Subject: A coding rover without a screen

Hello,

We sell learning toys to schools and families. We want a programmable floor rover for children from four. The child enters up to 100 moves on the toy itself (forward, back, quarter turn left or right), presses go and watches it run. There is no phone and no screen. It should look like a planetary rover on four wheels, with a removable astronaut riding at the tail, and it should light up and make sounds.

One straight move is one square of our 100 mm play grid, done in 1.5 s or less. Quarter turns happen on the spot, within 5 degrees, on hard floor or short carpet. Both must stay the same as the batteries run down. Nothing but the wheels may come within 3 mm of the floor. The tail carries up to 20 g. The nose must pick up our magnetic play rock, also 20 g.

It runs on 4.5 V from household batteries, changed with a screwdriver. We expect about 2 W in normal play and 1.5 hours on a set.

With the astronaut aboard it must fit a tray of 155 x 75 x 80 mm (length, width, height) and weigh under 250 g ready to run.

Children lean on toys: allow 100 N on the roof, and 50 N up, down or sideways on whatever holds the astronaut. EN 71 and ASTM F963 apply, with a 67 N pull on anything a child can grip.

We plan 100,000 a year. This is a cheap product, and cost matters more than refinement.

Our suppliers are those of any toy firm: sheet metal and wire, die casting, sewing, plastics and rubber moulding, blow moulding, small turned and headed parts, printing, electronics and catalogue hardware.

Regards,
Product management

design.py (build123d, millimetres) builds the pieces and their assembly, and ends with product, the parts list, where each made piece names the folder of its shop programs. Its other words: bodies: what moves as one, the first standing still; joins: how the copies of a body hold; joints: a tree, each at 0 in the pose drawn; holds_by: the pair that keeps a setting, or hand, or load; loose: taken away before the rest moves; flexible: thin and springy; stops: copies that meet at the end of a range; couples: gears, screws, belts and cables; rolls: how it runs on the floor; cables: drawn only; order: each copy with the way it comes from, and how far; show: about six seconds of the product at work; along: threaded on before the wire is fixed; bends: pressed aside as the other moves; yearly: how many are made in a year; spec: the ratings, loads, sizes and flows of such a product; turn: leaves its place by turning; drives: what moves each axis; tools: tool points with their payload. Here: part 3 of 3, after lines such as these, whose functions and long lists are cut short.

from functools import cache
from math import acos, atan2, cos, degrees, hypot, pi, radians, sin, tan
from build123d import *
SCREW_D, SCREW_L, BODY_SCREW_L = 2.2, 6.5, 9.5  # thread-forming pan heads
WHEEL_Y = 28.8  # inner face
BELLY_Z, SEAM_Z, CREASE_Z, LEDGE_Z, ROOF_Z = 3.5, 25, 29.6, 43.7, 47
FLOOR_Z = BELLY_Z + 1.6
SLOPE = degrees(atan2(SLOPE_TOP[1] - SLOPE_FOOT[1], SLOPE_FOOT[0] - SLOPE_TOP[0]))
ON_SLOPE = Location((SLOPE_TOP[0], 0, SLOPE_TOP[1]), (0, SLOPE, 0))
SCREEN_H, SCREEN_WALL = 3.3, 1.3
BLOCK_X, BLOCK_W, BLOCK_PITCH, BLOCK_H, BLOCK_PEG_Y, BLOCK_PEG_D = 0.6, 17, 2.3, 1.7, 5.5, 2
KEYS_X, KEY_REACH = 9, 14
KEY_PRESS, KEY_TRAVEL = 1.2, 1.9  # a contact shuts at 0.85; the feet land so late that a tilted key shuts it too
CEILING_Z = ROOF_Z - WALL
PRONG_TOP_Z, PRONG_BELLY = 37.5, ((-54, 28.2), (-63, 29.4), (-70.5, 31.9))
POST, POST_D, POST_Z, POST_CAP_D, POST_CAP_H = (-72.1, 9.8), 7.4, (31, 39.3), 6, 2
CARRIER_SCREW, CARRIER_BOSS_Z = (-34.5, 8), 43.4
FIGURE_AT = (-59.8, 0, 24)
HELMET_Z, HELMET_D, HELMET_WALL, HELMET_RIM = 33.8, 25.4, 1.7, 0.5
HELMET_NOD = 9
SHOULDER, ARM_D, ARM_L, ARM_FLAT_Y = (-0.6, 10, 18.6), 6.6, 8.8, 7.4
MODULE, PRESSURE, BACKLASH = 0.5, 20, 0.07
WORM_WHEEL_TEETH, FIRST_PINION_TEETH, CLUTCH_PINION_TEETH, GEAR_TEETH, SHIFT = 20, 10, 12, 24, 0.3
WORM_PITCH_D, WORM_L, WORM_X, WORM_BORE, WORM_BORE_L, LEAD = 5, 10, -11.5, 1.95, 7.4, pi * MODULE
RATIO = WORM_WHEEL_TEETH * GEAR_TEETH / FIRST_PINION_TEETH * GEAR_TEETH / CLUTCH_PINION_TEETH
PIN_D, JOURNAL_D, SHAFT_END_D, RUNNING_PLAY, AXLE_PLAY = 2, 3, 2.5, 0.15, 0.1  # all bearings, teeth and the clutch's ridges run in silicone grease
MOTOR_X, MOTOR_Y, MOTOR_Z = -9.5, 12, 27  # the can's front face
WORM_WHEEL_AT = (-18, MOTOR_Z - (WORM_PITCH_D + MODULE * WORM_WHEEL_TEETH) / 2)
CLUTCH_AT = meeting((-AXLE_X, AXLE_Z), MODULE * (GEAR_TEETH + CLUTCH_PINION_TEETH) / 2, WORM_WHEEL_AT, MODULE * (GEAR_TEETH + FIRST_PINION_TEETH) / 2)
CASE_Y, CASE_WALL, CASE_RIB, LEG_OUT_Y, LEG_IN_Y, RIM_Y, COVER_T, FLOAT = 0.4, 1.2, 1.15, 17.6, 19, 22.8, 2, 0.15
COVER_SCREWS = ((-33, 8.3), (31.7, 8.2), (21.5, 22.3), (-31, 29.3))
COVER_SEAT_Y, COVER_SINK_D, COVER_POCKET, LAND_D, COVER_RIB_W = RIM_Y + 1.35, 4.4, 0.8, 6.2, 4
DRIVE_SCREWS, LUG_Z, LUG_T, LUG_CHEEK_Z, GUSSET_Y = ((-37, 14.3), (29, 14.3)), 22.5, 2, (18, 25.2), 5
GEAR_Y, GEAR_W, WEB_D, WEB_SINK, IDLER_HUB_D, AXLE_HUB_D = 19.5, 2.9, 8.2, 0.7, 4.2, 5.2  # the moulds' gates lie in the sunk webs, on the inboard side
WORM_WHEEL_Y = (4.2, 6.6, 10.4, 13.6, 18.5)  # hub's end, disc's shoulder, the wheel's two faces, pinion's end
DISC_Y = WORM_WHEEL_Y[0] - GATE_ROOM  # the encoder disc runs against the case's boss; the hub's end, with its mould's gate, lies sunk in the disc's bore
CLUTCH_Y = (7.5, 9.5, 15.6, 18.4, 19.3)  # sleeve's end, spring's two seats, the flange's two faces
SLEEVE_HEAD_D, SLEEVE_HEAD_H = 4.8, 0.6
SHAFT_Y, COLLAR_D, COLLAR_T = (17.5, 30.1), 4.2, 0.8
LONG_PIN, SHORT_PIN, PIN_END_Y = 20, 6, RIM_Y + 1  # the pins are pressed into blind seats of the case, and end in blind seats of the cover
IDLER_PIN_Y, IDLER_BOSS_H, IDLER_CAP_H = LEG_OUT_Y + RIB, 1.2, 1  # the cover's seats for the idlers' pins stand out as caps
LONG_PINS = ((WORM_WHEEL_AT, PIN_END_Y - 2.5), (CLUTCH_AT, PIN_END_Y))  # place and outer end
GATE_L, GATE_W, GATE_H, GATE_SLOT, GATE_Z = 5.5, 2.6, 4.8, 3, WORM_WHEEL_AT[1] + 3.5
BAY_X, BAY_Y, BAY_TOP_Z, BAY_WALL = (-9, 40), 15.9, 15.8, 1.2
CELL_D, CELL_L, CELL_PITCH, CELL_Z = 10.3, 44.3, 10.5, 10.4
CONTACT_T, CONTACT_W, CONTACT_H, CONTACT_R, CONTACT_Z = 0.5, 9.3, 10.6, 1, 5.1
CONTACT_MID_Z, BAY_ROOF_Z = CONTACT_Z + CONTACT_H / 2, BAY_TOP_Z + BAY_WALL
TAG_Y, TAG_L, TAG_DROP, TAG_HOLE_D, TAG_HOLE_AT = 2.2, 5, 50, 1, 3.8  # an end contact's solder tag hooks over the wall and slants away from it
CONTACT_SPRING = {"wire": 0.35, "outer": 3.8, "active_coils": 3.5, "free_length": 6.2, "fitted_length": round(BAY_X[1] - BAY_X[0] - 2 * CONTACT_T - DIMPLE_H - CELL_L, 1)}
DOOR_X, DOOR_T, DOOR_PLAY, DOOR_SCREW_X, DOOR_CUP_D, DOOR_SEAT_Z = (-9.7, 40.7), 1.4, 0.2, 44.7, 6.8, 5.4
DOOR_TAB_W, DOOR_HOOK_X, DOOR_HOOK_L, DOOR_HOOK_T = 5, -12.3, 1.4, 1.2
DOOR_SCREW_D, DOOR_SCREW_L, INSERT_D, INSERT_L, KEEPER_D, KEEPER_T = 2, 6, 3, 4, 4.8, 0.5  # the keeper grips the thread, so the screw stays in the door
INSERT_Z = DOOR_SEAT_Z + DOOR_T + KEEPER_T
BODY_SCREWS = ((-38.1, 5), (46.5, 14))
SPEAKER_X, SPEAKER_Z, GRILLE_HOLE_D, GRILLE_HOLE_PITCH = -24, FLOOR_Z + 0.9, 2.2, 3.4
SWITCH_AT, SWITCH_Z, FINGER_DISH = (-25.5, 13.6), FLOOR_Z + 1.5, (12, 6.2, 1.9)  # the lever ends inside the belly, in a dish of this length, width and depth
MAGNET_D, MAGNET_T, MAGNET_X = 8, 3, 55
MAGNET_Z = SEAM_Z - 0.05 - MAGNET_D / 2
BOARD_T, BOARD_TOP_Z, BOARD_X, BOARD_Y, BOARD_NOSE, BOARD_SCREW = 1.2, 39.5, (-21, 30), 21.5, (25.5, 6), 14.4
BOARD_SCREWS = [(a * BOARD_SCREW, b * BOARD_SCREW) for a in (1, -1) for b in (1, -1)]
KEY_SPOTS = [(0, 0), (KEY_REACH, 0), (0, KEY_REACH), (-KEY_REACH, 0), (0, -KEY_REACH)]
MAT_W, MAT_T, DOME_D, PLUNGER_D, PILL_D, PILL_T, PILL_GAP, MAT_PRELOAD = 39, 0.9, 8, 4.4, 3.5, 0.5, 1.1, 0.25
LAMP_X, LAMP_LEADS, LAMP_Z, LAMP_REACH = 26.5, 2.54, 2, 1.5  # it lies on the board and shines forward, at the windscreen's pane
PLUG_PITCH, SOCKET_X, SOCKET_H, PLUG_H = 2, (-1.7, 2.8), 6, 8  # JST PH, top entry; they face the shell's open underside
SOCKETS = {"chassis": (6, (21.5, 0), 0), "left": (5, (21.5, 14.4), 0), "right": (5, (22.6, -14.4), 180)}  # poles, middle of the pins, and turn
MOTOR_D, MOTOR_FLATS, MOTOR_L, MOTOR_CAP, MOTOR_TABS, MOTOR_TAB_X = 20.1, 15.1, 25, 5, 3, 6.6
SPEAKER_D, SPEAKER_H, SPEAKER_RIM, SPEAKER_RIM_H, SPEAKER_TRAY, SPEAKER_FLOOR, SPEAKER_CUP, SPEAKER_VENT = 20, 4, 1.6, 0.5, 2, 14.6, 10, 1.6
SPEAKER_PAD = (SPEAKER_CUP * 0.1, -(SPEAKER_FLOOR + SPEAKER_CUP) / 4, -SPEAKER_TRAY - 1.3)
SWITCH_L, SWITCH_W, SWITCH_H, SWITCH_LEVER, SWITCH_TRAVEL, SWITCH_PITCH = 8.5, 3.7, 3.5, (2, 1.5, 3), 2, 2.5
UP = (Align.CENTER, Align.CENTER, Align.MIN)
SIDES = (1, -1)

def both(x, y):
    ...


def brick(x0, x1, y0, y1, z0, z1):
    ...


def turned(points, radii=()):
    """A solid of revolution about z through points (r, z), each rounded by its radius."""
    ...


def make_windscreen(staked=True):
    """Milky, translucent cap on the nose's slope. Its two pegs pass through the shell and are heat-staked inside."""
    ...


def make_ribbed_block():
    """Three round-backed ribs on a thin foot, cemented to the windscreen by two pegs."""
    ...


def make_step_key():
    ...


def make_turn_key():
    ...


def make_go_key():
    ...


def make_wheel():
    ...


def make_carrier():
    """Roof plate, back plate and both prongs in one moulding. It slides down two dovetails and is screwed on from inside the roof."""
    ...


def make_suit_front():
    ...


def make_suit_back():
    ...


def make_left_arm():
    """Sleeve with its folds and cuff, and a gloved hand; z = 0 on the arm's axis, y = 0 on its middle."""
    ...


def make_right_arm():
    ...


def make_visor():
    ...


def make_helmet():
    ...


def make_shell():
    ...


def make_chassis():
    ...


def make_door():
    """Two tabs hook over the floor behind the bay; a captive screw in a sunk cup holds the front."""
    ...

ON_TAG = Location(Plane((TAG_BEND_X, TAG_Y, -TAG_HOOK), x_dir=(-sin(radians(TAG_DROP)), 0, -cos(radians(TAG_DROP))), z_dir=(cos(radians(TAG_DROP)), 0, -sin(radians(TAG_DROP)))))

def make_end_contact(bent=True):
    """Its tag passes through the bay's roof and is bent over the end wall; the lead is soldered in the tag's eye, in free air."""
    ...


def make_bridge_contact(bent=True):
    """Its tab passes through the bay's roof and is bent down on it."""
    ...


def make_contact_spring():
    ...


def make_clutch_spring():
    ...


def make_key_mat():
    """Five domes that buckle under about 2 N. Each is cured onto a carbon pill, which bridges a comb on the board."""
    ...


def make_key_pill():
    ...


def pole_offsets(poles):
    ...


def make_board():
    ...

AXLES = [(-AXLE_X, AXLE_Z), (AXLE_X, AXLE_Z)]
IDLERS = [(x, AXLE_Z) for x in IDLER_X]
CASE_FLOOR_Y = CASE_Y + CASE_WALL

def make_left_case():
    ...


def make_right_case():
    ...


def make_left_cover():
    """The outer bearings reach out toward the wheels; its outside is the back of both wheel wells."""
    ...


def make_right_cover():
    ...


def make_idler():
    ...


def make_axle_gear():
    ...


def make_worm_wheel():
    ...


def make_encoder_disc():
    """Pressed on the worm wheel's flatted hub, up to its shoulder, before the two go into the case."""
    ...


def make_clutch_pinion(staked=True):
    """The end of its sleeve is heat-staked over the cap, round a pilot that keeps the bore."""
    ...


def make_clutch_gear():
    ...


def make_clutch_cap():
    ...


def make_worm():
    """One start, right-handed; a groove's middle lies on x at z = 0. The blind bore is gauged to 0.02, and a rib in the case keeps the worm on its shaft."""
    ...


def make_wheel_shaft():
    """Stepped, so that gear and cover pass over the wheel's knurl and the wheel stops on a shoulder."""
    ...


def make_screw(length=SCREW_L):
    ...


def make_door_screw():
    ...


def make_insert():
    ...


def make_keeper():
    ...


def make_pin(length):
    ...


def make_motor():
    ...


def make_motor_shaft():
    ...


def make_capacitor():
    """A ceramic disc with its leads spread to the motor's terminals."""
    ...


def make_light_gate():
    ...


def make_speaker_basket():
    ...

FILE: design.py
def make_speaker_cone():
    a, g, c = SPEAKER_D / 2 - SPEAKER_RIM, -SPEAKER_RIM_H, SPEAKER_CUP * 0.36
    roll, low = 0.07 * SPEAKER_D, -SPEAKER_TRAY + 0.6
    with BuildPart() as cone:
        with BuildSketch(Plane.XZ):  # rim, roll, cone and dome: one curve drawn twice, 0.25 mm apart
            with BuildLine():
                for up in (0, 0.25):
                    Line((a - 0.02, g + up), (a - 0.8, g + up))
                    ThreePointArc((a - 0.8, g + up), (a - 0.8 - roll / 2, g + up + 0.1 * roll), (a - 0.8 - roll, g + up))
                    Line((a - 0.8 - roll, g + up), (c, low + up))
                    ThreePointArc((c, low + up), (c / 2, low + up + 0.19 * c), (0, low + up + 0.25 * c))
                Line((a - 0.02, g), (a - 0.02, g + 0.25))
                Line((0, low + 0.25 * c), (0, low + 0.25 * c + 0.25))
            make_face()
        revolve(axis=Axis.Z)
    return cone.part


def make_speaker_gasket():
    with BuildPart() as gasket:
        Cylinder(SPEAKER_D / 2, SPEAKER_RIM_H, align=(Align.CENTER, Align.CENTER, Align.MAX))
        Cylinder(SPEAKER_D / 2 - SPEAKER_RIM, SPEAKER_RIM_H, align=(Align.CENTER, Align.CENTER, Align.MAX), mode=Mode.SUBTRACT)
    return gasket.part


def make_speaker_terminals():
    wide = (SPEAKER_FLOOR - SPEAKER_CUP) / 2 - 0.6
    with BuildPart() as terminals:
        with Locations((0, -(SPEAKER_FLOOR + SPEAKER_CUP) / 4, -SPEAKER_TRAY - 0.5)):
            Box(SPEAKER_CUP * 0.38, wide, 0.6, align=(Align.CENTER, Align.CENTER, Align.MAX))
        with Locations((-SPEAKER_CUP * 0.1, -(SPEAKER_FLOOR + SPEAKER_CUP) / 4, -SPEAKER_TRAY - 1.1), (SPEAKER_CUP * 0.1, -(SPEAKER_FLOOR + SPEAKER_CUP) / 4, -SPEAKER_TRAY - 1.1)):
            Cylinder(min(wide, SPEAKER_CUP * 0.2) * 0.4, 0.2, align=(Align.CENTER, Align.CENTER, Align.MAX))  # solder
    return terminals.part


@cache
def make_switch():
    with BuildPart() as switch:
        Box(SWITCH_L, SWITCH_W, SWITCH_H, align=UP)
        with Locations((0, 0, SWITCH_H)):
            Box(SWITCH_LEVER[0] + SWITCH_TRAVEL + 0.1, SWITCH_LEVER[1] + 0.2, 2, mode=Mode.SUBTRACT)
        with Locations(*[(k * SWITCH_PITCH, 0, -1.2) for k in (-1, 0, 1)]):
            Box(0.6, 0.4, 4)
    return switch.part


@cache
def make_switch_lever():
    with BuildPart() as lever:
        with Locations((-SWITCH_TRAVEL / 2, 0, SWITCH_H - 0.95)):
            Box(SWITCH_LEVER[0], SWITCH_LEVER[1], SWITCH_LEVER[2] + 0.95, align=UP)
    return lever.part


@cache
def make_cell():
    r = CELL_D / 2
    return turned(((0, 0), (r - 0.4, 0), (r, 0.5), (r, CELL_L - 1.7), (r - 0.4, CELL_L - 1.2), (1.85, CELL_L - 1.2), (1.85, CELL_L), (0, CELL_L)))


@cache
def make_magnet():
    with BuildPart() as magnet:
        Cylinder(MAGNET_D / 2, MAGNET_T, align=UP)
        chamfer(magnet.edges().filter_by(GeomType.CIRCLE), 0.2)
    return magnet.part


@cache
def make_lamp():
    """Its leads stand in the board at z = 0 and are bent forward."""
    with BuildPart() as lamp:
        with Locations(Location((LAMP_REACH, 0, LAMP_Z), (0, 90, 0))):
            add(turned(((0, 0), (1.9, 0), (1.9, 1), (1.5, 1), (1.5, 5.2), (0, 5.2)), (0, 0, 0, 0, 1.4)))
        for _, y in both(0, LAMP_LEADS / 2):
            add(brick(-0.25, 0.25, y - 0.25, y + 0.25, -BOARD_T - 1.2, LAMP_Z + 0.25))
            add(brick(0, LAMP_REACH, y - 0.25, y + 0.25, LAMP_Z - 0.25, LAMP_Z + 0.25))
    return lamp.part


@cache
def make_socket(poles):
    """It hangs under the board, pins up and mouth down."""
    (x0, x1), half = SOCKET_X, (poles - 1) * PLUG_PITCH / 2 + 1.95
    with BuildPart() as socket:
        add(brick(x0, x1, -half, half, -SOCKET_H, 0))
        add(brick(x0 + 0.5, x1 - 0.5, 0.5 - half, half - 0.5, -SOCKET_H, -1.2), mode=Mode.SUBTRACT)
        add(brick(x0, 0, 2.5 - half, half - 2.5, -SOCKET_H, -2.2), mode=Mode.SUBTRACT)  # keyway
        with Locations(*[(0, y) for y in pole_offsets(poles)]):
            Box(0.5, 0.5, BOARD_T + 1.2, align=UP)
    return socket.part


@cache
def make_plug(poles):
    (x0, x1), half = SOCKET_X, (poles - 1) * PLUG_PITCH / 2 + 1.9
    with BuildPart() as plug:
        add(brick(x0 + 0.5, x1 - 0.5, 0.43 - half, half - 0.43, -SOCKET_H, -1.2))
        add(brick(x0 + 0.05, x1 - 0.05, -half, half, -PLUG_H, -SOCKET_H))
        add(brick(x0 + 0.05, 0, 2.55 - half, half - 2.55, -SOCKET_H, -2.4))  # key
    return plug.part


# ==== Places
def bearing_of(a, b):
    return degrees(atan2(b[1] - a[1], b[0] - a[0]))


def meshed(angle, teeth, a, b, other_teeth):
    """The angle of the gear at b whose gap takes a tooth of the gear at a."""
    line = bearing_of(a, b)
    return line + 180 + 180 / other_teeth - (angle - line) * teeth / other_teeth


def on_side(s, centre, y, angle=0):
    """A round part whose z points outward on side s (1 left, -1 right)."""
    return Location((centre[0], s * y, centre[1]), (-90 * s, 0, -s * angle))


def on_motor(s, x=MOTOR_X):
    return Location(Plane((x, s * MOTOR_Y, MOTOR_Z), x_dir=(0, 1, 0), z_dir=(-1, 0, 0)))


def facing(x, y, z, way):
    """A round part that lies along x."""
    return Location((x, y, z), (0, 90 * way, 0))


def on_bay_wall(way, y):
    """A contact plate on the rear wall (way 1) or the front wall (way -1)."""
    return Location(Plane((BAY_X[way < 0], y, CONTACT_MID_Z), x_dir=(0, 0, 1), z_dir=(way, 0, 0)))


def upward(x, y, z):
    return Location((x, y, z), (180, 0, 0))


def on_board(name):
    _, (x, y), angle = SOCKETS[name]
    return Location((KEYS_X + x, y, BOARD_TOP_Z - BOARD_T), (0, 0, angle))


CLUTCH_ANGLE = meshed(0, GEAR_TEETH, AXLES[0], CLUTCH_AT, CLUTCH_PINION_TEETH)
WORM_WHEEL_ANGLE = meshed(CLUTCH_ANGLE, GEAR_TEETH, CLUTCH_AT, WORM_WHEEL_AT, FIRST_PINION_TEETH)
TOP_TOOTH_X = WORM_WHEEL_AT[0] + MODULE * WORM_WHEEL_TEETH / 2 * radians(90 - WORM_WHEEL_ANGLE)
WORM_ANGLE = 90 - 360 * (WORM_X - TOP_TOOTH_X) / LEAD
HUB_IN_Y = LEG_IN_Y + FLOAT
ON_KEYS = Location((KEYS_X, 0, CEILING_Z))
ON_FIGURE = Location(FIGURE_AT)
ON_NECK = ON_FIGURE * Pos(0, 0, HELMET_Z) * Rot(0, HELMET_NOD, 0)
ON_SPEAKER = Location((SPEAKER_X, 0, SPEAKER_Z), (0, 180, 0))
ON_SWITCH = upward(*SWITCH_AT, SWITCH_Z + SWITCH_H)
CELLS = ((CELL_PITCH, BAY_X[0], 1), (0, BAY_X[1], -1), (-CELL_PITCH, BAY_X[0], 1))  # y, the wall behind the minus end, and the way to the plus end

if __name__ == "__main__":
    assembly = Compound(children=[
        Location() * make_chassis(),  # Chassis-1
        Location() * make_shell(),  # Shell-1
        Location() * make_door(),  # Battery door-1
        Location() * make_carrier(),  # Carrier-1
        ON_SLOPE * make_windscreen(),  # Windscreen-1
        ON_SLOPE * Pos(BLOCK_X, 0, SCREEN_H) * make_ribbed_block(),  # Ribbed block-1
        ON_KEYS * make_go_key(),  # Go key-1
        ON_KEYS * make_step_key(),  # Forward key-1
        ON_KEYS * Rot(0, 0, 90) * make_turn_key(),  # Left key-1
        ON_KEYS * Rot(0, 0, 180) * make_step_key(),  # Back key-1
        ON_KEYS * Rot(0, 0, 270) * make_turn_key(),  # Right key-1
        Pos(KEYS_X, 0, BOARD_TOP_Z) * make_key_mat(),  # Key mat-1
        *[Pos(KEYS_X + x, y, BOARD_TOP_Z + PILL_GAP) * make_key_pill() for x, y in KEY_SPOTS],  # Key pill
        Pos(KEYS_X, 0, BOARD_TOP_Z - BOARD_T) * make_board(),  # Main board-1
        Pos(KEYS_X + LAMP_X, 0, BOARD_TOP_Z) * make_lamp(),  # Lamp-1
        on_board("chassis") * make_socket(6),  # Six-pole socket-1
        on_board("chassis") * make_plug(6),  # Six-pole plug-1
        *[on_board(side) * make_socket(5) for side in ("left", "right")],  # Five-pole socket
        *[on_board(side) * make_plug(5) for side in ("left", "right")],  # Five-pole plug
        Location() * make_left_case(),  # Left gear case-1
        Location() * make_right_case(),  # Right gear case-1
        Location() * make_left_cover(),  # Left gear cover-1
        Location() * make_right_cover(),  # Right gear cover-1
        *[on_motor(s) * make_motor() for s in SIDES],  # Motor
        *[on_motor(s) * make_motor_shaft() for s in SIDES],  # Motor shaft
        *[on_motor(s, MOTOR_X + MOTOR_L + MOTOR_TABS - 0.5) * make_capacitor() for s in SIDES],  # Motor capacitor
        *[on_motor(s, WORM_X) * Rot(0, 0, WORM_ANGLE) * make_worm() for s in SIDES],  # Worm
        *[on_side(s, WORM_WHEEL_AT, WORM_WHEEL_Y[0], WORM_WHEEL_ANGLE) * make_worm_wheel() for s in SIDES],  # Worm wheel
        *[on_side(s, WORM_WHEEL_AT, DISC_Y, WORM_WHEEL_ANGLE) * make_encoder_disc() for s in SIDES],  # Encoder disc
        *[Pos(WORM_WHEEL_AT[0], s * (CASE_FLOOR_Y + GATE_L / 2), GATE_Z) * make_light_gate() for s in SIDES],  # Light gate

        *[on_side(s, CLUTCH_AT, CLUTCH_Y[0], CLUTCH_ANGLE) * make_clutch_pinion() for s in SIDES],  # Clutch pinion
        *[on_side(s, CLUTCH_AT, CLUTCH_Y[2], CLUTCH_ANGLE) * make_clutch_gear() for s in SIDES],  # Clutch gear
        *[on_side(s, CLUTCH_AT, CLUTCH_Y[1]) * make_clutch_spring() for s in SIDES],  # Clutch spring
        *[on_side(s, CLUTCH_AT, CLUTCH_Y[0] + SLEEVE_HEAD_H) * make_clutch_cap() for s in SIDES],  # Clutch cap
        *[on_side(s, at, end - LONG_PIN) * make_pin(LONG_PIN) for s in SIDES for at, end in LONG_PINS],  # Long pin
        *[on_side(s, at, IDLER_PIN_Y) * make_pin(SHORT_PIN) for s in SIDES for at in IDLERS],  # Idler pin
        *[on_side(s, at, HUB_IN_Y, (k + 1) * 180 / GEAR_TEETH) * make_idler() for s in SIDES for k, at in enumerate(IDLERS)],  # Idler
        *[on_side(s, at, HUB_IN_Y) * make_axle_gear() for s in SIDES for at in AXLES],  # Axle gear
        *[on_side(s, at, SHAFT_Y[0]) * make_wheel_shaft() for s in SIDES for at in AXLES],  # Wheel shaft
        *[on_side(s, at, WHEEL_Y) * make_wheel() for s in SIDES for at in AXLES],  # Wheel
        on_bay_wall(1, CELL_PITCH) * make_end_contact(),  # End contact-1
        on_bay_wall(-1, -CELL_PITCH) * make_end_contact(),  # End contact-2
        on_bay_wall(-1, CELL_PITCH / 2) * make_bridge_contact(),  # Bridge contact-1
        on_bay_wall(1, -CELL_PITCH / 2) * make_bridge_contact(),  # Bridge contact-2
        *[facing(wall + way * CONTACT_T, y, CELL_Z, way) * make_contact_spring() for y, wall, way in CELLS],  # Contact spring
        *[facing(wall + way * (CONTACT_T + CONTACT_SPRING["fitted_length"]), y, CELL_Z, way) * make_cell() for y, wall, way in CELLS],  # Cell
        ON_SPEAKER * make_speaker_basket(),  # Speaker basket-1
        ON_SPEAKER * make_speaker_cone(),  # Speaker cone-1
        ON_SPEAKER * make_speaker_gasket(),  # Speaker gasket-1
        ON_SPEAKER * make_speaker_terminals(),  # Speaker terminals-1
        ON_SWITCH * make_switch(),  # Power switch-1
        ON_SWITCH * make_switch_lever(),  # Switch lever-1
        facing(MAGNET_X, 0, MAGNET_Z, 1) * make_magnet(),  # Magnet-1
        *[on_side(s, at, COVER_SEAT_Y) * make_screw() for s in SIDES for at in COVER_SCREWS],  # Cover screw
        *[Pos(x, s * y, LUG_Z + LUG_T) * make_screw() for s in SIDES for x, y in DRIVE_SCREWS],  # Drive screw
        *[upward(KEYS_X + x, y, BOARD_TOP_Z - BOARD_T) * make_screw() for x, y in BOARD_SCREWS],  # Board screw
        *[upward(x, y, CARRIER_BOSS_Z - 1.4) * make_screw() for x, y in both(*CARRIER_SCREW)],  # Carrier screw
        *[upward(x, s * y, SEAM_Z - 1.6) * make_screw(BODY_SCREW_L) for s in SIDES for x, y in BODY_SCREWS],  # Body screw
        upward(DOOR_SCREW_X, 0, DOOR_SEAT_Z) * make_door_screw(),  # Door screw-1
        upward(DOOR_SCREW_X, 0, INSERT_Z - KEEPER_T) * make_keeper(),  # Screw keeper-1
        upward(DOOR_SCREW_X, 0, INSERT_Z) * make_insert(),  # Door insert-1
        ON_FIGURE * make_suit_front(),  # Suit front-1
        ON_FIGURE * make_suit_back(),  # Suit back-1
        ON_FIGURE * Pos(SHOULDER) * make_left_arm(),  # Left arm-1
        ON_FIGURE * Pos(SHOULDER[0], -SHOULDER[1], SHOULDER[2]) * make_right_arm(),  # Right arm-1
        ON_NECK * make_visor(),  # Visor-1
        ON_NECK * make_helmet(),  # Helmet-1
    ])


# ==== Product
PURPLE, PEARL, ORANGE, NATURAL = "#853a96 plastic", "#8c3596 plastic", "#ff8a24 plastic", "#f1efe6 plastic"
X, Y, Z = Vector(1, 0, 0), Vector(0, 1, 0), Vector(0, 0, 1)
SLOPE_NORMAL = Vector(sin(radians(SLOPE)), 0, cos(radians(SLOPE)))
DRIVES = (("left", 1, 1), ("right", -1, 2))  # name, side, number of its copies
SPRUNG_PLATES = ("End contact-1", "Bridge contact-1", "Bridge contact-2")  # in the order of CELLS
KEYS = ("go", "forward", "left", "back", "right")  # in the order of KEY_SPOTS
SOCKET_COPIES, PLUG_COPIES = ((f"Six-pole {part}-1", f"Five-pole {part}-1", f"Five-pole {part}-2") for part in ("socket", "plug"))
MOTOR_NAME, SPEAKER_NAME = "small brushed DC motor 130, 6 V, 12500 rpm", "small loudspeaker 20 x 4, 32 ohm, 0.25 W"
SWITCH_NAME, SCREW = "slide switch SPDT, 8.5 x 3.7, 2 mm travel, lever 3", {"bought": f"TAPPING {SCREW_D}x{SCREW_L}"}
# On 4.5 V a motor gives 0.7 mN m at 6600 rpm, and a third of it reaches the wheels: 22 mN m a side at 94 mm/s.
# A turn on the spot asks 8 mN m and the wheels spin at 13; the greased clutch slips at about 45 under its 3.8 N spring, and the motor would stall at 75.
MOTOR_TORQUE, MOTOR_RPM, EFFICIENCY, SLIP_TORQUE = 0.0007, 6600, 0.33, 0.045
STEP_MM, DOOR_SWING = 100, 15
HAND, FINGER = 100, 50  # N


def made(folder, material, finish, **more):
    return {"folder": folder, "material": material, "finish": finish, **more}


def put(copies, way=None, travel=None):
    return {"put": copies.split(", "), **({"from": list(way), "travel": travel} if way else {})}


def group(name, *steps):
    return {"group": name, "steps": list(steps)}


def copies(piece, first, last):
    return ", ".join(f"{piece}-{k}" for k in range(first, last + 1))


def hinge(name, at, axis=Y):
    return {"name": name, "type": "hinge", "on": "body", "moves": name, "at": list(at), "axis": list(axis)}


def drive_train(side, s, n):
    """Bodies, joints, couples, joins and assembly steps of one side."""
    rear, front, idlers, out = 2 * n - 1, 2 * n, [3 * n - 2, 3 * n - 1, 3 * n], Y * s
    case, cover = f"{side.title()} gear case-1", f"{side.title()} gear cover-1"
    wheels = {f"{side} {end} wheel": k for end, k in (("rear", rear), ("front", front))}
    bodies = {name: [f"Wheel-{k}", f"Wheel shaft-{k}", f"Axle gear-{k}"] for name, k in wheels.items()}
    bodies |= {f"{side} idler {i + 1}": [f"Idler-{k}"] for i, k in enumerate(idlers)}
    # The clutch stands engaged as one body; under overload its gear lifts 0.5 mm and ratchets round the pinion
    bodies |= {f"{side} clutch": [f"Clutch {part}-{n}" for part in ("pinion", "gear", "spring", "cap")], f"{side} worm wheel": [f"Worm wheel-{n}", f"Encoder disc-{n}"]}
    joints = [hinge(name, (x, s * (GEAR_Y + GEAR_W / 2), z)) for name, (x, z) in zip(bodies, (*AXLES, *IDLERS, CLUTCH_AT, WORM_WHEEL_AT))]
    bodies[f"{side} rotor"] = [f"Motor shaft-{n}", f"Worm-{n}"]
    joints.append(hinge(f"{side} rotor", (MOTOR_X, s * MOTOR_Y, MOTOR_Z), X))
    row = [(f"{side} rear wheel", f"Axle gear-{rear}"), *[(f"{side} idler {i + 1}", f"Idler-{k}") for i, k in enumerate(idlers)], (f"{side} front wheel", f"Axle gear-{front}")]
    couples = [{"follows": b[0], "drive": a[0], "ratio": -1, "between": [b[1], a[1]]} for a, b in zip(row, row[1:])] + [
        {"follows": f"{side} clutch", "drive": f"{side} rear wheel", "ratio": -GEAR_TEETH / CLUTCH_PINION_TEETH, "between": [f"Clutch pinion-{n}", f"Axle gear-{rear}"]},
        {"follows": f"{side} worm wheel", "drive": f"{side} clutch", "ratio": -GEAR_TEETH / FIRST_PINION_TEETH, "between": [f"Worm wheel-{n}", f"Clutch gear-{n}"]},
        {"follows": f"{side} rotor", "drive": f"{side} worm wheel", "ratio": -WORM_WHEEL_TEETH, "between": [f"Worm-{n}", f"Worm wheel-{n}"]},
    ]
    joins = [[f"Worm-{n}", f"Motor shaft-{n}", "press"], [f"Motor capacitor-{n}", f"Motor-{n}", "solder"],
             [f"Clutch pinion-{n}", f"Clutch cap-{n}", "stake"], [f"Light gate-{n}", case, "glue"], [f"Encoder disc-{n}", f"Worm wheel-{n}", "press"],
             *[[f"Long pin-{k}", case, "press"] for k in (rear, front)], *[[f"Idler pin-{k}", case, "press"] for k in idlers],
             *[[f"{piece}-{k}", f"Wheel shaft-{k}", "press"] for k in (rear, front) for piece in ("Wheel", "Axle gear")]]
    steps = [
        group(f"{side} motor", put(f"Motor-{n}, Motor shaft-{n}"), put(f"Worm-{n}", -X, 10), put(f"Motor capacitor-{n}", X, 5)),
        group(f"{side} clutch", put(f"Clutch pinion-{n}"), *[put(f"Clutch {part}-{n}", -out, 13) for part in ("gear", "spring", "cap")]),
        group(f"{side} worm wheel", put(f"Worm wheel-{n}"), put(f"Encoder disc-{n}", -out, 4)),
        *[group(name, put(f"Wheel shaft-{k}"), put(f"Axle gear-{k}", out, 12)) for name, k in wheels.items()],
        group(f"{side} drive", put(case), put(copies("Long pin", rear, front), out, 24), put(copies("Idler pin", idlers[0], idlers[-1]), out, 8),
              put(f"@{side} worm wheel", out, 23), put(f"@{side} motor", out, 24), put(f"@{side} clutch", out, 19),
              *[put(f"Idler-{k}", out, 7) for k in idlers], *[put(f"@{name}", out, 8) for name in wheels], put(cover, out, 17),
              put(copies("Cover screw", len(COVER_SCREWS) * (n - 1) + 1, len(COVER_SCREWS) * n), out, 9), put(f"Light gate-{n}", Z, 14), put(copies("Wheel", rear, front), out, 7)),
    ]
    return {"bodies": bodies, "joints": joints, "couples": couples, "joins": joins, "steps": steps}


TRAINS = [drive_train(*drive) for drive in DRIVES]


def of_trains(key):
    return [item for train in TRAINS for item in train[key]]


def wire(colour, *points, d=0.9):
    return {"d": d, "finish": f"{colour} plastic", "through": [["body", list(at), list(Vector(way).normalized())] for at, way in points]}


def slack(socket, k, lane):
    """From pole k of a plug down, round a loop in the empty nose, and back over the cell bay."""
    end = (on_board(socket) * Pos(0, pole_offsets(SOCKETS[socket][0])[k], -PLUG_H)).position
    return (end, -Z), ((end.X + 4.2, end.Y, LOOP_Z[1]), X), ((LOOP_X - 4, lane, LOOP_Z[1]), X), ((LOOP_X, lane, sum(LOOP_Z) / 2), -Z), ((LOOP_X - 4, lane, LOOP_Z[0]), -X), ((30, lane, LOOP_Z[0]), -X)


def through_duct(lane, y, z):
    """Up in front of the motors, and aft under the hooks between the two gear cases."""
    return ((z - 9, lane * 0.75, 25), Z), ((17.5, y, z), -X), ((-11, y, z), -X)


def down_the_tail(y, z, lane):
    """Out of the duct, over the clutch and down behind it, between a screw well and a drive's post."""
    return ((-22, y, z), -X), ((-31, (y + lane) / 2 + lane / 6, z - 0.6), (-1, lane / 14, -0.3)), ((-36.2, lane, 26), -Z), ((-36.2, lane, 16), -Z), ((-32, lane, UNDER_Z), X)


def drive_wires(side, s, _):
    """Each drive is tested with its own plug on: three leads to the light gate, and two to the motor."""
    wires = []
    for k, colour in enumerate(("orange", "white", "green")):
        lane, y, x = s * (3.4 + 0.8 * k), s * (0.4 + 0.8 * k), WORM_WHEEL_AT[0] + 0.75 * (k - 1)
        wires.append(wire(colour, *slack(side, k, lane), *through_duct(lane, y, 34.2), ((-14, y + s * 1.1, 34.1), (-1, s * 0.7, -0.15)),
                          ((x, y + s * 3.1, 29), -Z), ((x, y + s * 3.1, GATE_Z + GATE_H), -Z), d=0.7))
    inner, outer = ((MOTOR_X + MOTOR_L + MOTOR_TABS, s * (MOTOR_Y + t * MOTOR_TAB_X), MOTOR_Z + 0.6) for t in (-1, 1))
    wires.append(wire("yellow", *slack(side, 3, s * 6.2), ((24, s * 6.2, 23), Z), (inner, -X)))
    wires.append(wire("blue", *slack(side, 4, s * 7.5), ((25, s * 7.8, 23), Z), ((25, s * 12.5, 27.4), Y * s), (outer, -X)))
    return wires


def tag_end(way):
    """Where a lead leaves an end contact's tag, and its heading."""
    tag = Plane(on_bay_wall(way, way * CELL_PITCH) * ON_TAG)
    return tag.from_local_coords((TAG_L, 0, CONTACT_T / 2)), tag.x_dir


LOOP_X, LOOP_Z, UNDER_Z = 50.5, (18.2, 26.3), 11.4
MINUS_TAG, PLUS_TAG = tag_end(1), tag_end(-1)
# Supply: one rail, 4.5 V from three AAA cells; 0.3 A running straight, 0.45 A turning, 0.9 A with both clutches slipping.
#   Plus: front end contact, red lead, chassis plug, 0.75 A resettable fuse, a MOSFET against reversed cells, a MOSFET as main switch (4 A each).
#   Minus: rear end contact, black lead, chassis plug.
#   Power switch (0.5 A): two grey leads to the chassis plug. It pulls the main MOSFET's gate low; off, it cuts the whole rail.
#   Motors: a DRV8833 with two bridges (1.5 A each, with their own dead time), by a yellow and a blue lead of each drive's plug. A bridge shorts its motor to brake it.
#   Light gates: lamp feed, signal and return in the same plug. The ATtiny1626 counts their edges, and cuts a motor that gives none for 2 s.
#   Speaker: a transistor with 10 ohm in series, two white leads to the chassis plug. Keys and lamp lie on the board.
# The loop in the nose lets the top stand on its side beside the chassis, where its three sockets face the assembler.
CABLES = [
    *[wire("white", *slack("chassis", k, k - 2.5), *through_duct(k - 2.5, 0.8 * k - 1.2, 33.4), *down_the_tail(0.8 * k - 1.2, 33.4, k - 10.4),
           ((SPEAKER_X - t * SPEAKER_PAD[0], SPEAKER_PAD[1], SPEAKER_Z - SPEAKER_PAD[2]), (0.5, 1, -0.6)), d=0.7) for k, t in enumerate((-1, 1))],
    wire("black", *slack("chassis", 2, -0.5), *through_duct(-0.5, 0, 32.6), *down_the_tail(0, 32.6, 8.8), ((-18, 8.4, UNDER_Z - 0.6), X), (MINUS_TAG[0], -MINUS_TAG[1])),
    *[wire("grey", *slack("chassis", 3 + k, 0.5 + k), *through_duct(0.5 + k, 0.4 + 0.8 * k, 33.4), *down_the_tail(0.4 + 0.8 * k, 33.4, 9.8 + 0.8 * k),
           ((SWITCH_AT[0] + (1 - k) * SWITCH_PITCH, SWITCH_AT[1] - 0.2, SWITCH_Z + SWITCH_H + 2), (0.4, 1, 0)), d=0.7) for k in range(2)],
    wire("red", *slack("chassis", 5, 2.5)[:3], ((LOOP_X + 2, 2.5, 21), -Z), ((51.6, 5, 16.6), (-0.5, 0.7, -0.5)), ((47.6, 7.8, 15.4), -X), ((43.4, 3.4, 15.2), -Y), ((48, -1.6, 15.2), (1, -0.6, -0.2)),
         ((51.4, -5, 12.8), (0, -1, -0.6)), ((47.6, -8.3, 10.4), -X), (PLUS_TAG[0], -PLUS_TAG[1])),
    *[w for drive in DRIVES for w in drive_wires(*drive)],
]

product = {
    "name": "Programmable toy",
    "yearly": 100000,
    "pieces": {
        "Chassis": made("chassis", "ABS", PURPLE),
        "Shell": made("shell", "ABS", PURPLE),
        "Battery door": made("battery_door", "ABS", PURPLE),
        "Carrier": made("carrier", "ABS", ORANGE),
        "Windscreen": made("windscreen", "PC", "#a6aab4 translucent plastic", set=True),  # a milky, diffusing grade
        "Ribbed block": made("ribbed_block", "ABS", PURPLE),
        "Go key": made("go_key", "ABS", ORANGE),
        "Forward key": made("step_key", "ABS", "#a3d653 plastic"),
        "Back key": made("step_key", "ABS", "#4fbb66 plastic"),
        "Left key": made("turn_key", "ABS", "#1a6fc4 plastic"),
        "Right key": made("turn_key", "ABS", "#12b5cb plastic"),
        "Key mat": made("key_mat", "silicone", "#d9dadb rubber"),
        "Main board": made("main_board", "FR4", "green"),
        "Left gear case": made("left_gear_case", "ABS", PURPLE),
        "Right gear case": made("right_gear_case", "ABS", PURPLE),
        "Left gear cover": made("left_gear_cover", "ABS", PURPLE),
        "Right gear cover": made("right_gear_cover", "ABS", PURPLE),
        "Worm": made("worm", "PA6", NATURAL),
        "Worm wheel": made("worm_wheel", "acetal (POM)", NATURAL),
        "Encoder disc": made("encoder_disc", "acetal (POM)", "black plastic"),
        "Clutch pinion": made("clutch_pinion", "acetal (POM)", NATURAL, set=True),
        "Clutch gear": made("clutch_gear", "PA6", NATURAL),
        "Clutch cap": made("clutch_cap", "acetal (POM)", NATURAL),
        "Clutch spring": made("clutch_spring", "stainless steel 304", "steel"),
        "Idler": made("idler", "acetal (POM)", NATURAL),
        "Axle gear": made("axle_gear", "PA6", NATURAL),
        "Wheel shaft": made("wheel_shaft", "cold-heading steel C10C", "nickel"),
        "Wheel": made("wheel", "PVC", "#adb2b0 plastic"),
        "End contact": made("end_contact", "steel DC01", "nickel", set=True),
        "Bridge contact": made("bridge_contact", "steel DC01", "nickel", set=True),
        "Contact spring": made("contact_spring", "spring steel", "nickel"),
        "Suit front": made("suit_front", "PVC", PEARL),
        "Suit back": made("suit_back", "PVC", PEARL),
        "Left arm": made("left_arm", "PVC", PEARL),
        "Right arm": made("right_arm", "PVC", PEARL),
        "Visor": made("visor", "PVC", PEARL),
        "Helmet": made("helmet", "PVC", PEARL),
        "Motor": {"bought": MOTOR_NAME, "material": "steel", "finish": "zinc steel", "grams": 16.6},
        "Motor shaft": {"bought": MOTOR_NAME, "material": "steel", "finish": "steel", "grams": 0.27},
        "Motor capacitor": {"bought": "ceramic disc capacitor 100 nF 50 V", "material": "ceramic", "finish": "#c9803a paint", "grams": 0.1},
        "Light gate": {"bought": "slotted optical sensor 5.5 x 2.6 x 4.8, 3 mm gap, 5 V, with three leads", "material": "PC", "finish": "black plastic", "grams": 0.1},
        "Speaker basket": {"bought": SPEAKER_NAME, "material": "zinc steel", "finish": "zinc steel", "grams": 2.4},
        "Speaker cone": {"bought": SPEAKER_NAME, "material": "paper or polyester film", "finish": "black", "grams": 0.08, "flexible": True},
        "Speaker gasket": {"bought": SPEAKER_NAME, "material": "grey board", "finish": "grey", "grams": 0.04},
        "Speaker terminals": {"bought": SPEAKER_NAME, "material": "epoxy board with solder pads", "finish": "green", "grams": 0.01},
        "Power switch": {"bought": SWITCH_NAME, "material": "zinc steel", "finish": "zinc steel", "grams": 0.24},
        "Switch lever": {"bought": SWITCH_NAME, "material": "pom", "finish": "black plastic", "grams": 0.04},
        "Five-pole socket": {"bought": "JST PH board socket B5B-PH-K, 2 A", "material": "PA6", "finish": NATURAL, "grams": 0.28},
        "Six-pole socket": {"bought": "JST PH board socket B6B-PH-K, 2 A", "material": "PA6", "finish": NATURAL, "grams": 0.33},
        "Five-pole plug": {"bought": "JST PH plug PHR-5, 2 A", "material": "PA6", "finish": NATURAL, "grams": 0.27},
        "Six-pole plug": {"bought": "JST PH plug PHR-6, 2 A", "material": "PA6", "finish": NATURAL, "grams": 0.32},
        "Key pill": {"bought": f"conductive carbon pill for keypads {PILL_D} x {PILL_T}, under 100 ohm", "material": "carbon-filled silicone", "finish": "black rubber", "grams": 0.006},
        "Lamp": {"bought": "LED 3 mm white, 20 mA, right-angle leads", "material": "epoxy", "finish": "clear", "grams": 0.1},
        "Cell": {"bought": "CELL AAA", "grams": 11.3},
        "Magnet": {"bought": f"MAGNET {MAGNET_D}x{MAGNET_T}"},
        "Long pin": {"bought": f"ISO2338 {PIN_D}x{LONG_PIN}"},
        "Idler pin": {"bought": f"ISO2338 {PIN_D}x{SHORT_PIN}"},
        **{f"{place} screw": SCREW for place in ("Cover", "Drive", "Board", "Carrier")},
        "Body screw": {"bought": f"TAPPING {SCREW_D}x{BODY_SCREW_L}"},
        "Door screw": {"bought": f"ISO7045 M{DOOR_SCREW_D}x{DOOR_SCREW_L}"},
        "Door insert": {"bought": f"INSERT M{DOOR_SCREW_D}x{INSERT_L}"},
        "Screw keeper": {"bought": f"retaining washer for M{DOOR_SCREW_D}, {KEEPER_D} x {KEEPER_T}, nylon", "material": "PA6", "finish": NATURAL, "grams": 0.01},
    },
    "bodies": {
        "body": ["Chassis-1"],
        **{name: held for train in TRAINS for name, held in train["bodies"].items()},
        **{f"{key} key": [f"{key.title()} key-1"] for key in KEYS},
        "power": ["Switch lever-1"],
        "astronaut": [f"{piece}-1" for piece in ("Suit front", "Suit back", "Left arm", "Right arm", "Visor", "Helmet")],
    },
    "joins": [
        *of_trains("joins"),
        ["Windscreen-1", "Shell-1", "stake"], ["Ribbed block-1", "Windscreen-1", "glue"], ["Speaker gasket-1", "Chassis-1", "glue"], ["Lamp-1", "Main board-1", "solder"],
        # The plugs hold by their contacts' friction and two small bumps
        *[[socket, other, how] for socket, plug in zip(SOCKET_COPIES, PLUG_COPIES) for other, how in (("Main board-1", "solder"), (plug, "press"))],
        *[[f"Key pill-{k + 1}", "Key mat-1", "overmould"] for k in range(len(KEYS))],
        *[[f"Contact spring-{k}", plate, "solder"] for k, plate in enumerate(SPRUNG_PLATES, 1)],  # on the bench, round a dimple; a lead's joint lies 12 mm away, on the tag
        *[[plate, "Chassis-1", "stake"] for plate in (*SPRUNG_PLATES, "End contact-2")],  # each by its bent tab or tag
        ["Door insert-1", "Chassis-1", "press"],  # set in hot
        ["Suit front-1", "Suit back-1", "glue"], ["Visor-1", "Helmet-1", "glue"], ["Visor-1", "Suit front-1", "glue"],
        *[[f"{side} arm-1", f"Suit {half}-1", "glue"] for side in ("Left", "Right") for half in ("front", "back")],
    ],
    "joints": [
        *of_trains("joints"),
        *[{"name": f"{key} key", "type": "slide", "on": "body", "moves": f"{key} key", "at": [KEYS_X + x, y, ROOF_Z], "axis": list(-Z), "range": [0, KEY_TRAVEL],
           "holds_by": ["Key mat-1", f"{key.title()} key-1"]} for key, (x, y) in zip(KEYS, KEY_SPOTS)],
        {"name": "power", "type": "slide", "on": "body", "moves": "power", "at": [*SWITCH_AT, SWITCH_Z], "axis": list(X), "range": [0, SWITCH_TRAVEL], "holds_by": ["Power switch-1", "Switch lever-1"]},
        {"name": "astronaut", "type": "slide", "on": "body", "moves": "astronaut", "at": list(FIGURE_AT), "axis": list(Z), "range": [0, 20], "loose": True},
    ],
    "stops": [
        *[{"joint": f"{key} key", "at": at, "between": [f"{key.title()} key-1", other]} for key in KEYS for at, other in ((0, "Shell-1"), (KEY_TRAVEL, "Main board-1"))],
        *[{"joint": "power", "at": at, "between": ["Switch lever-1", "Power switch-1"]} for at in (0, SWITCH_TRAVEL)],
    ],
    "bends": [["Key mat-1", f"{key.title()} key-1"] for key in KEYS],
    "couples": of_trains("couples"),
    "drives": [{"joint": f"{side} rear wheel", "by": [f"Motor-{n}", f"Motor shaft-{n}"], "rated": round(MOTOR_TORQUE * RATIO * EFFICIENCY, 3), "peak": SLIP_TORQUE,
                "speed": round(MOTOR_RPM * 6 / RATIO)} for side, _, n in DRIVES],
    "rolls": {"along": list(X), "wheels": [[f"{side} {end} wheel", f"Wheel-{2 * n - 1 + k}"] for side, _, n in DRIVES for k, end in enumerate(("rear", "front"))]},
    "tools": [{"on": "Carrier-1", "at": [FIGURE_AT[0], 0, PRONG_TOP_Z], "payload_kg": 0.02}],
    "cables": CABLES,
    "order": [
        *of_trains("steps"),
        *[group(f"contact {k + 1}", put(plate), put(f"Contact spring-{k + 1}", X * CELLS[k][2], 5)) for k, plate in enumerate(SPRUNG_PLATES)],
        group("screen", put("Windscreen-1"), put("Ribbed block-1", SLOPE_NORMAL, 5)),
        group("board", put("Main board-1"), put("Lamp-1", Z, 6), put(", ".join(SOCKET_COPIES), -Z, 5)),
        group("mat", put("Key mat-1"), put(copies("Key pill", 1, len(KEYS)), -Z, 3)),
        group("top", put("Shell-1"), put("@screen", SLOPE_NORMAL, 10), put("Carrier-1", Z, 25), put(copies("Carrier screw", 1, 2), -Z, 25),
              *[put(f"{key.title()} key-1", -Z, 30) for key in KEYS], put("@mat", -Z, 22), put("@board", -Z, 22), put(copies("Board screw", 1, 4), -Z, 22)),
        group("astronaut", put("Suit back-1"), put("Suit front-1", X, 12), put("Helmet-1", -Plane(ON_NECK).x_dir, 15), put("Visor-1", Plane(ON_NECK).x_dir, 20),
              put("Left arm-1", Y, 14), put("Right arm-1", -Y, 14)),
        put("Chassis-1"), put("Door insert-1", -Z, 10), put("End contact-2", -Z, 18), *[put(f"@contact {k}", -Z, 18) for k in (1, 2, 3)],
        put("Speaker basket-1, Speaker cone-1, Speaker gasket-1, Speaker terminals-1", Z, 24), put("Power switch-1, Switch lever-1", Z, 26), put("Magnet-1", Z, 12),
        put("@left drive", Z, 30), put("@right drive", Z, 30), put(copies("Drive screw", 1, 4), Z, 20),
        # The top stands on its side beside the chassis, while the three plugs go straight in on their leads
        group("plugged top", put("@top"), put(", ".join(PLUG_COPIES), -Z, 15)),
        put("@plugged top", Z, 25), put(copies("Body screw", 1, 4), -Z, 32), *[put(f"Cell-{k}", -Z, 14) for k in (1, 2, 3)], put("Screw keeper-1", -Z, 6),
        put("Battery door-1") | {"turn": {"at": [DOOR_HOOK_X + 0.1, 0, FLOOR_Z], "axis": list(Y), "angle": DOOR_SWING},
                                 "path": [list(X.rotate(Axis.Y, DOOR_SWING) * (DOOR_HOOK_L + 0.3)), list(Z * -5)]},
        put("Door screw-1", -Z, 10), put("@astronaut", Z, 30),
    ],
    "show": [
        {"move": {"power": SWITCH_TRAVEL}, "seconds": 0.3},
        *[{"move": {f"{key} key": at}, "seconds": 0.2} for key in ("forward", "left", "right", "back", "go") for at in (KEY_PRESS, 0)],
        {"light": True, "seconds": 0.3},
        {"move": {"roll": STEP_MM}, "seconds": 1.2},
        {"move": {"roll": 0}, "seconds": 1.2},
    ],
    "spec": {"grams": 175, "size": [138, 68, None], "volts": 4.5, "watts": 2, "run_hours": 1.5,
             "loads": [{"on": "Shell-1", "newtons": HAND, "way": list(-Z), "at": [-20, 0, ROOF_Z]},
                       *[{"on": "Carrier-1", "newtons": FINGER, "way": list(way), "at": [*POST, POST_Z[1]]} for way in (Z, -Z, Y, -Y)]]},
}
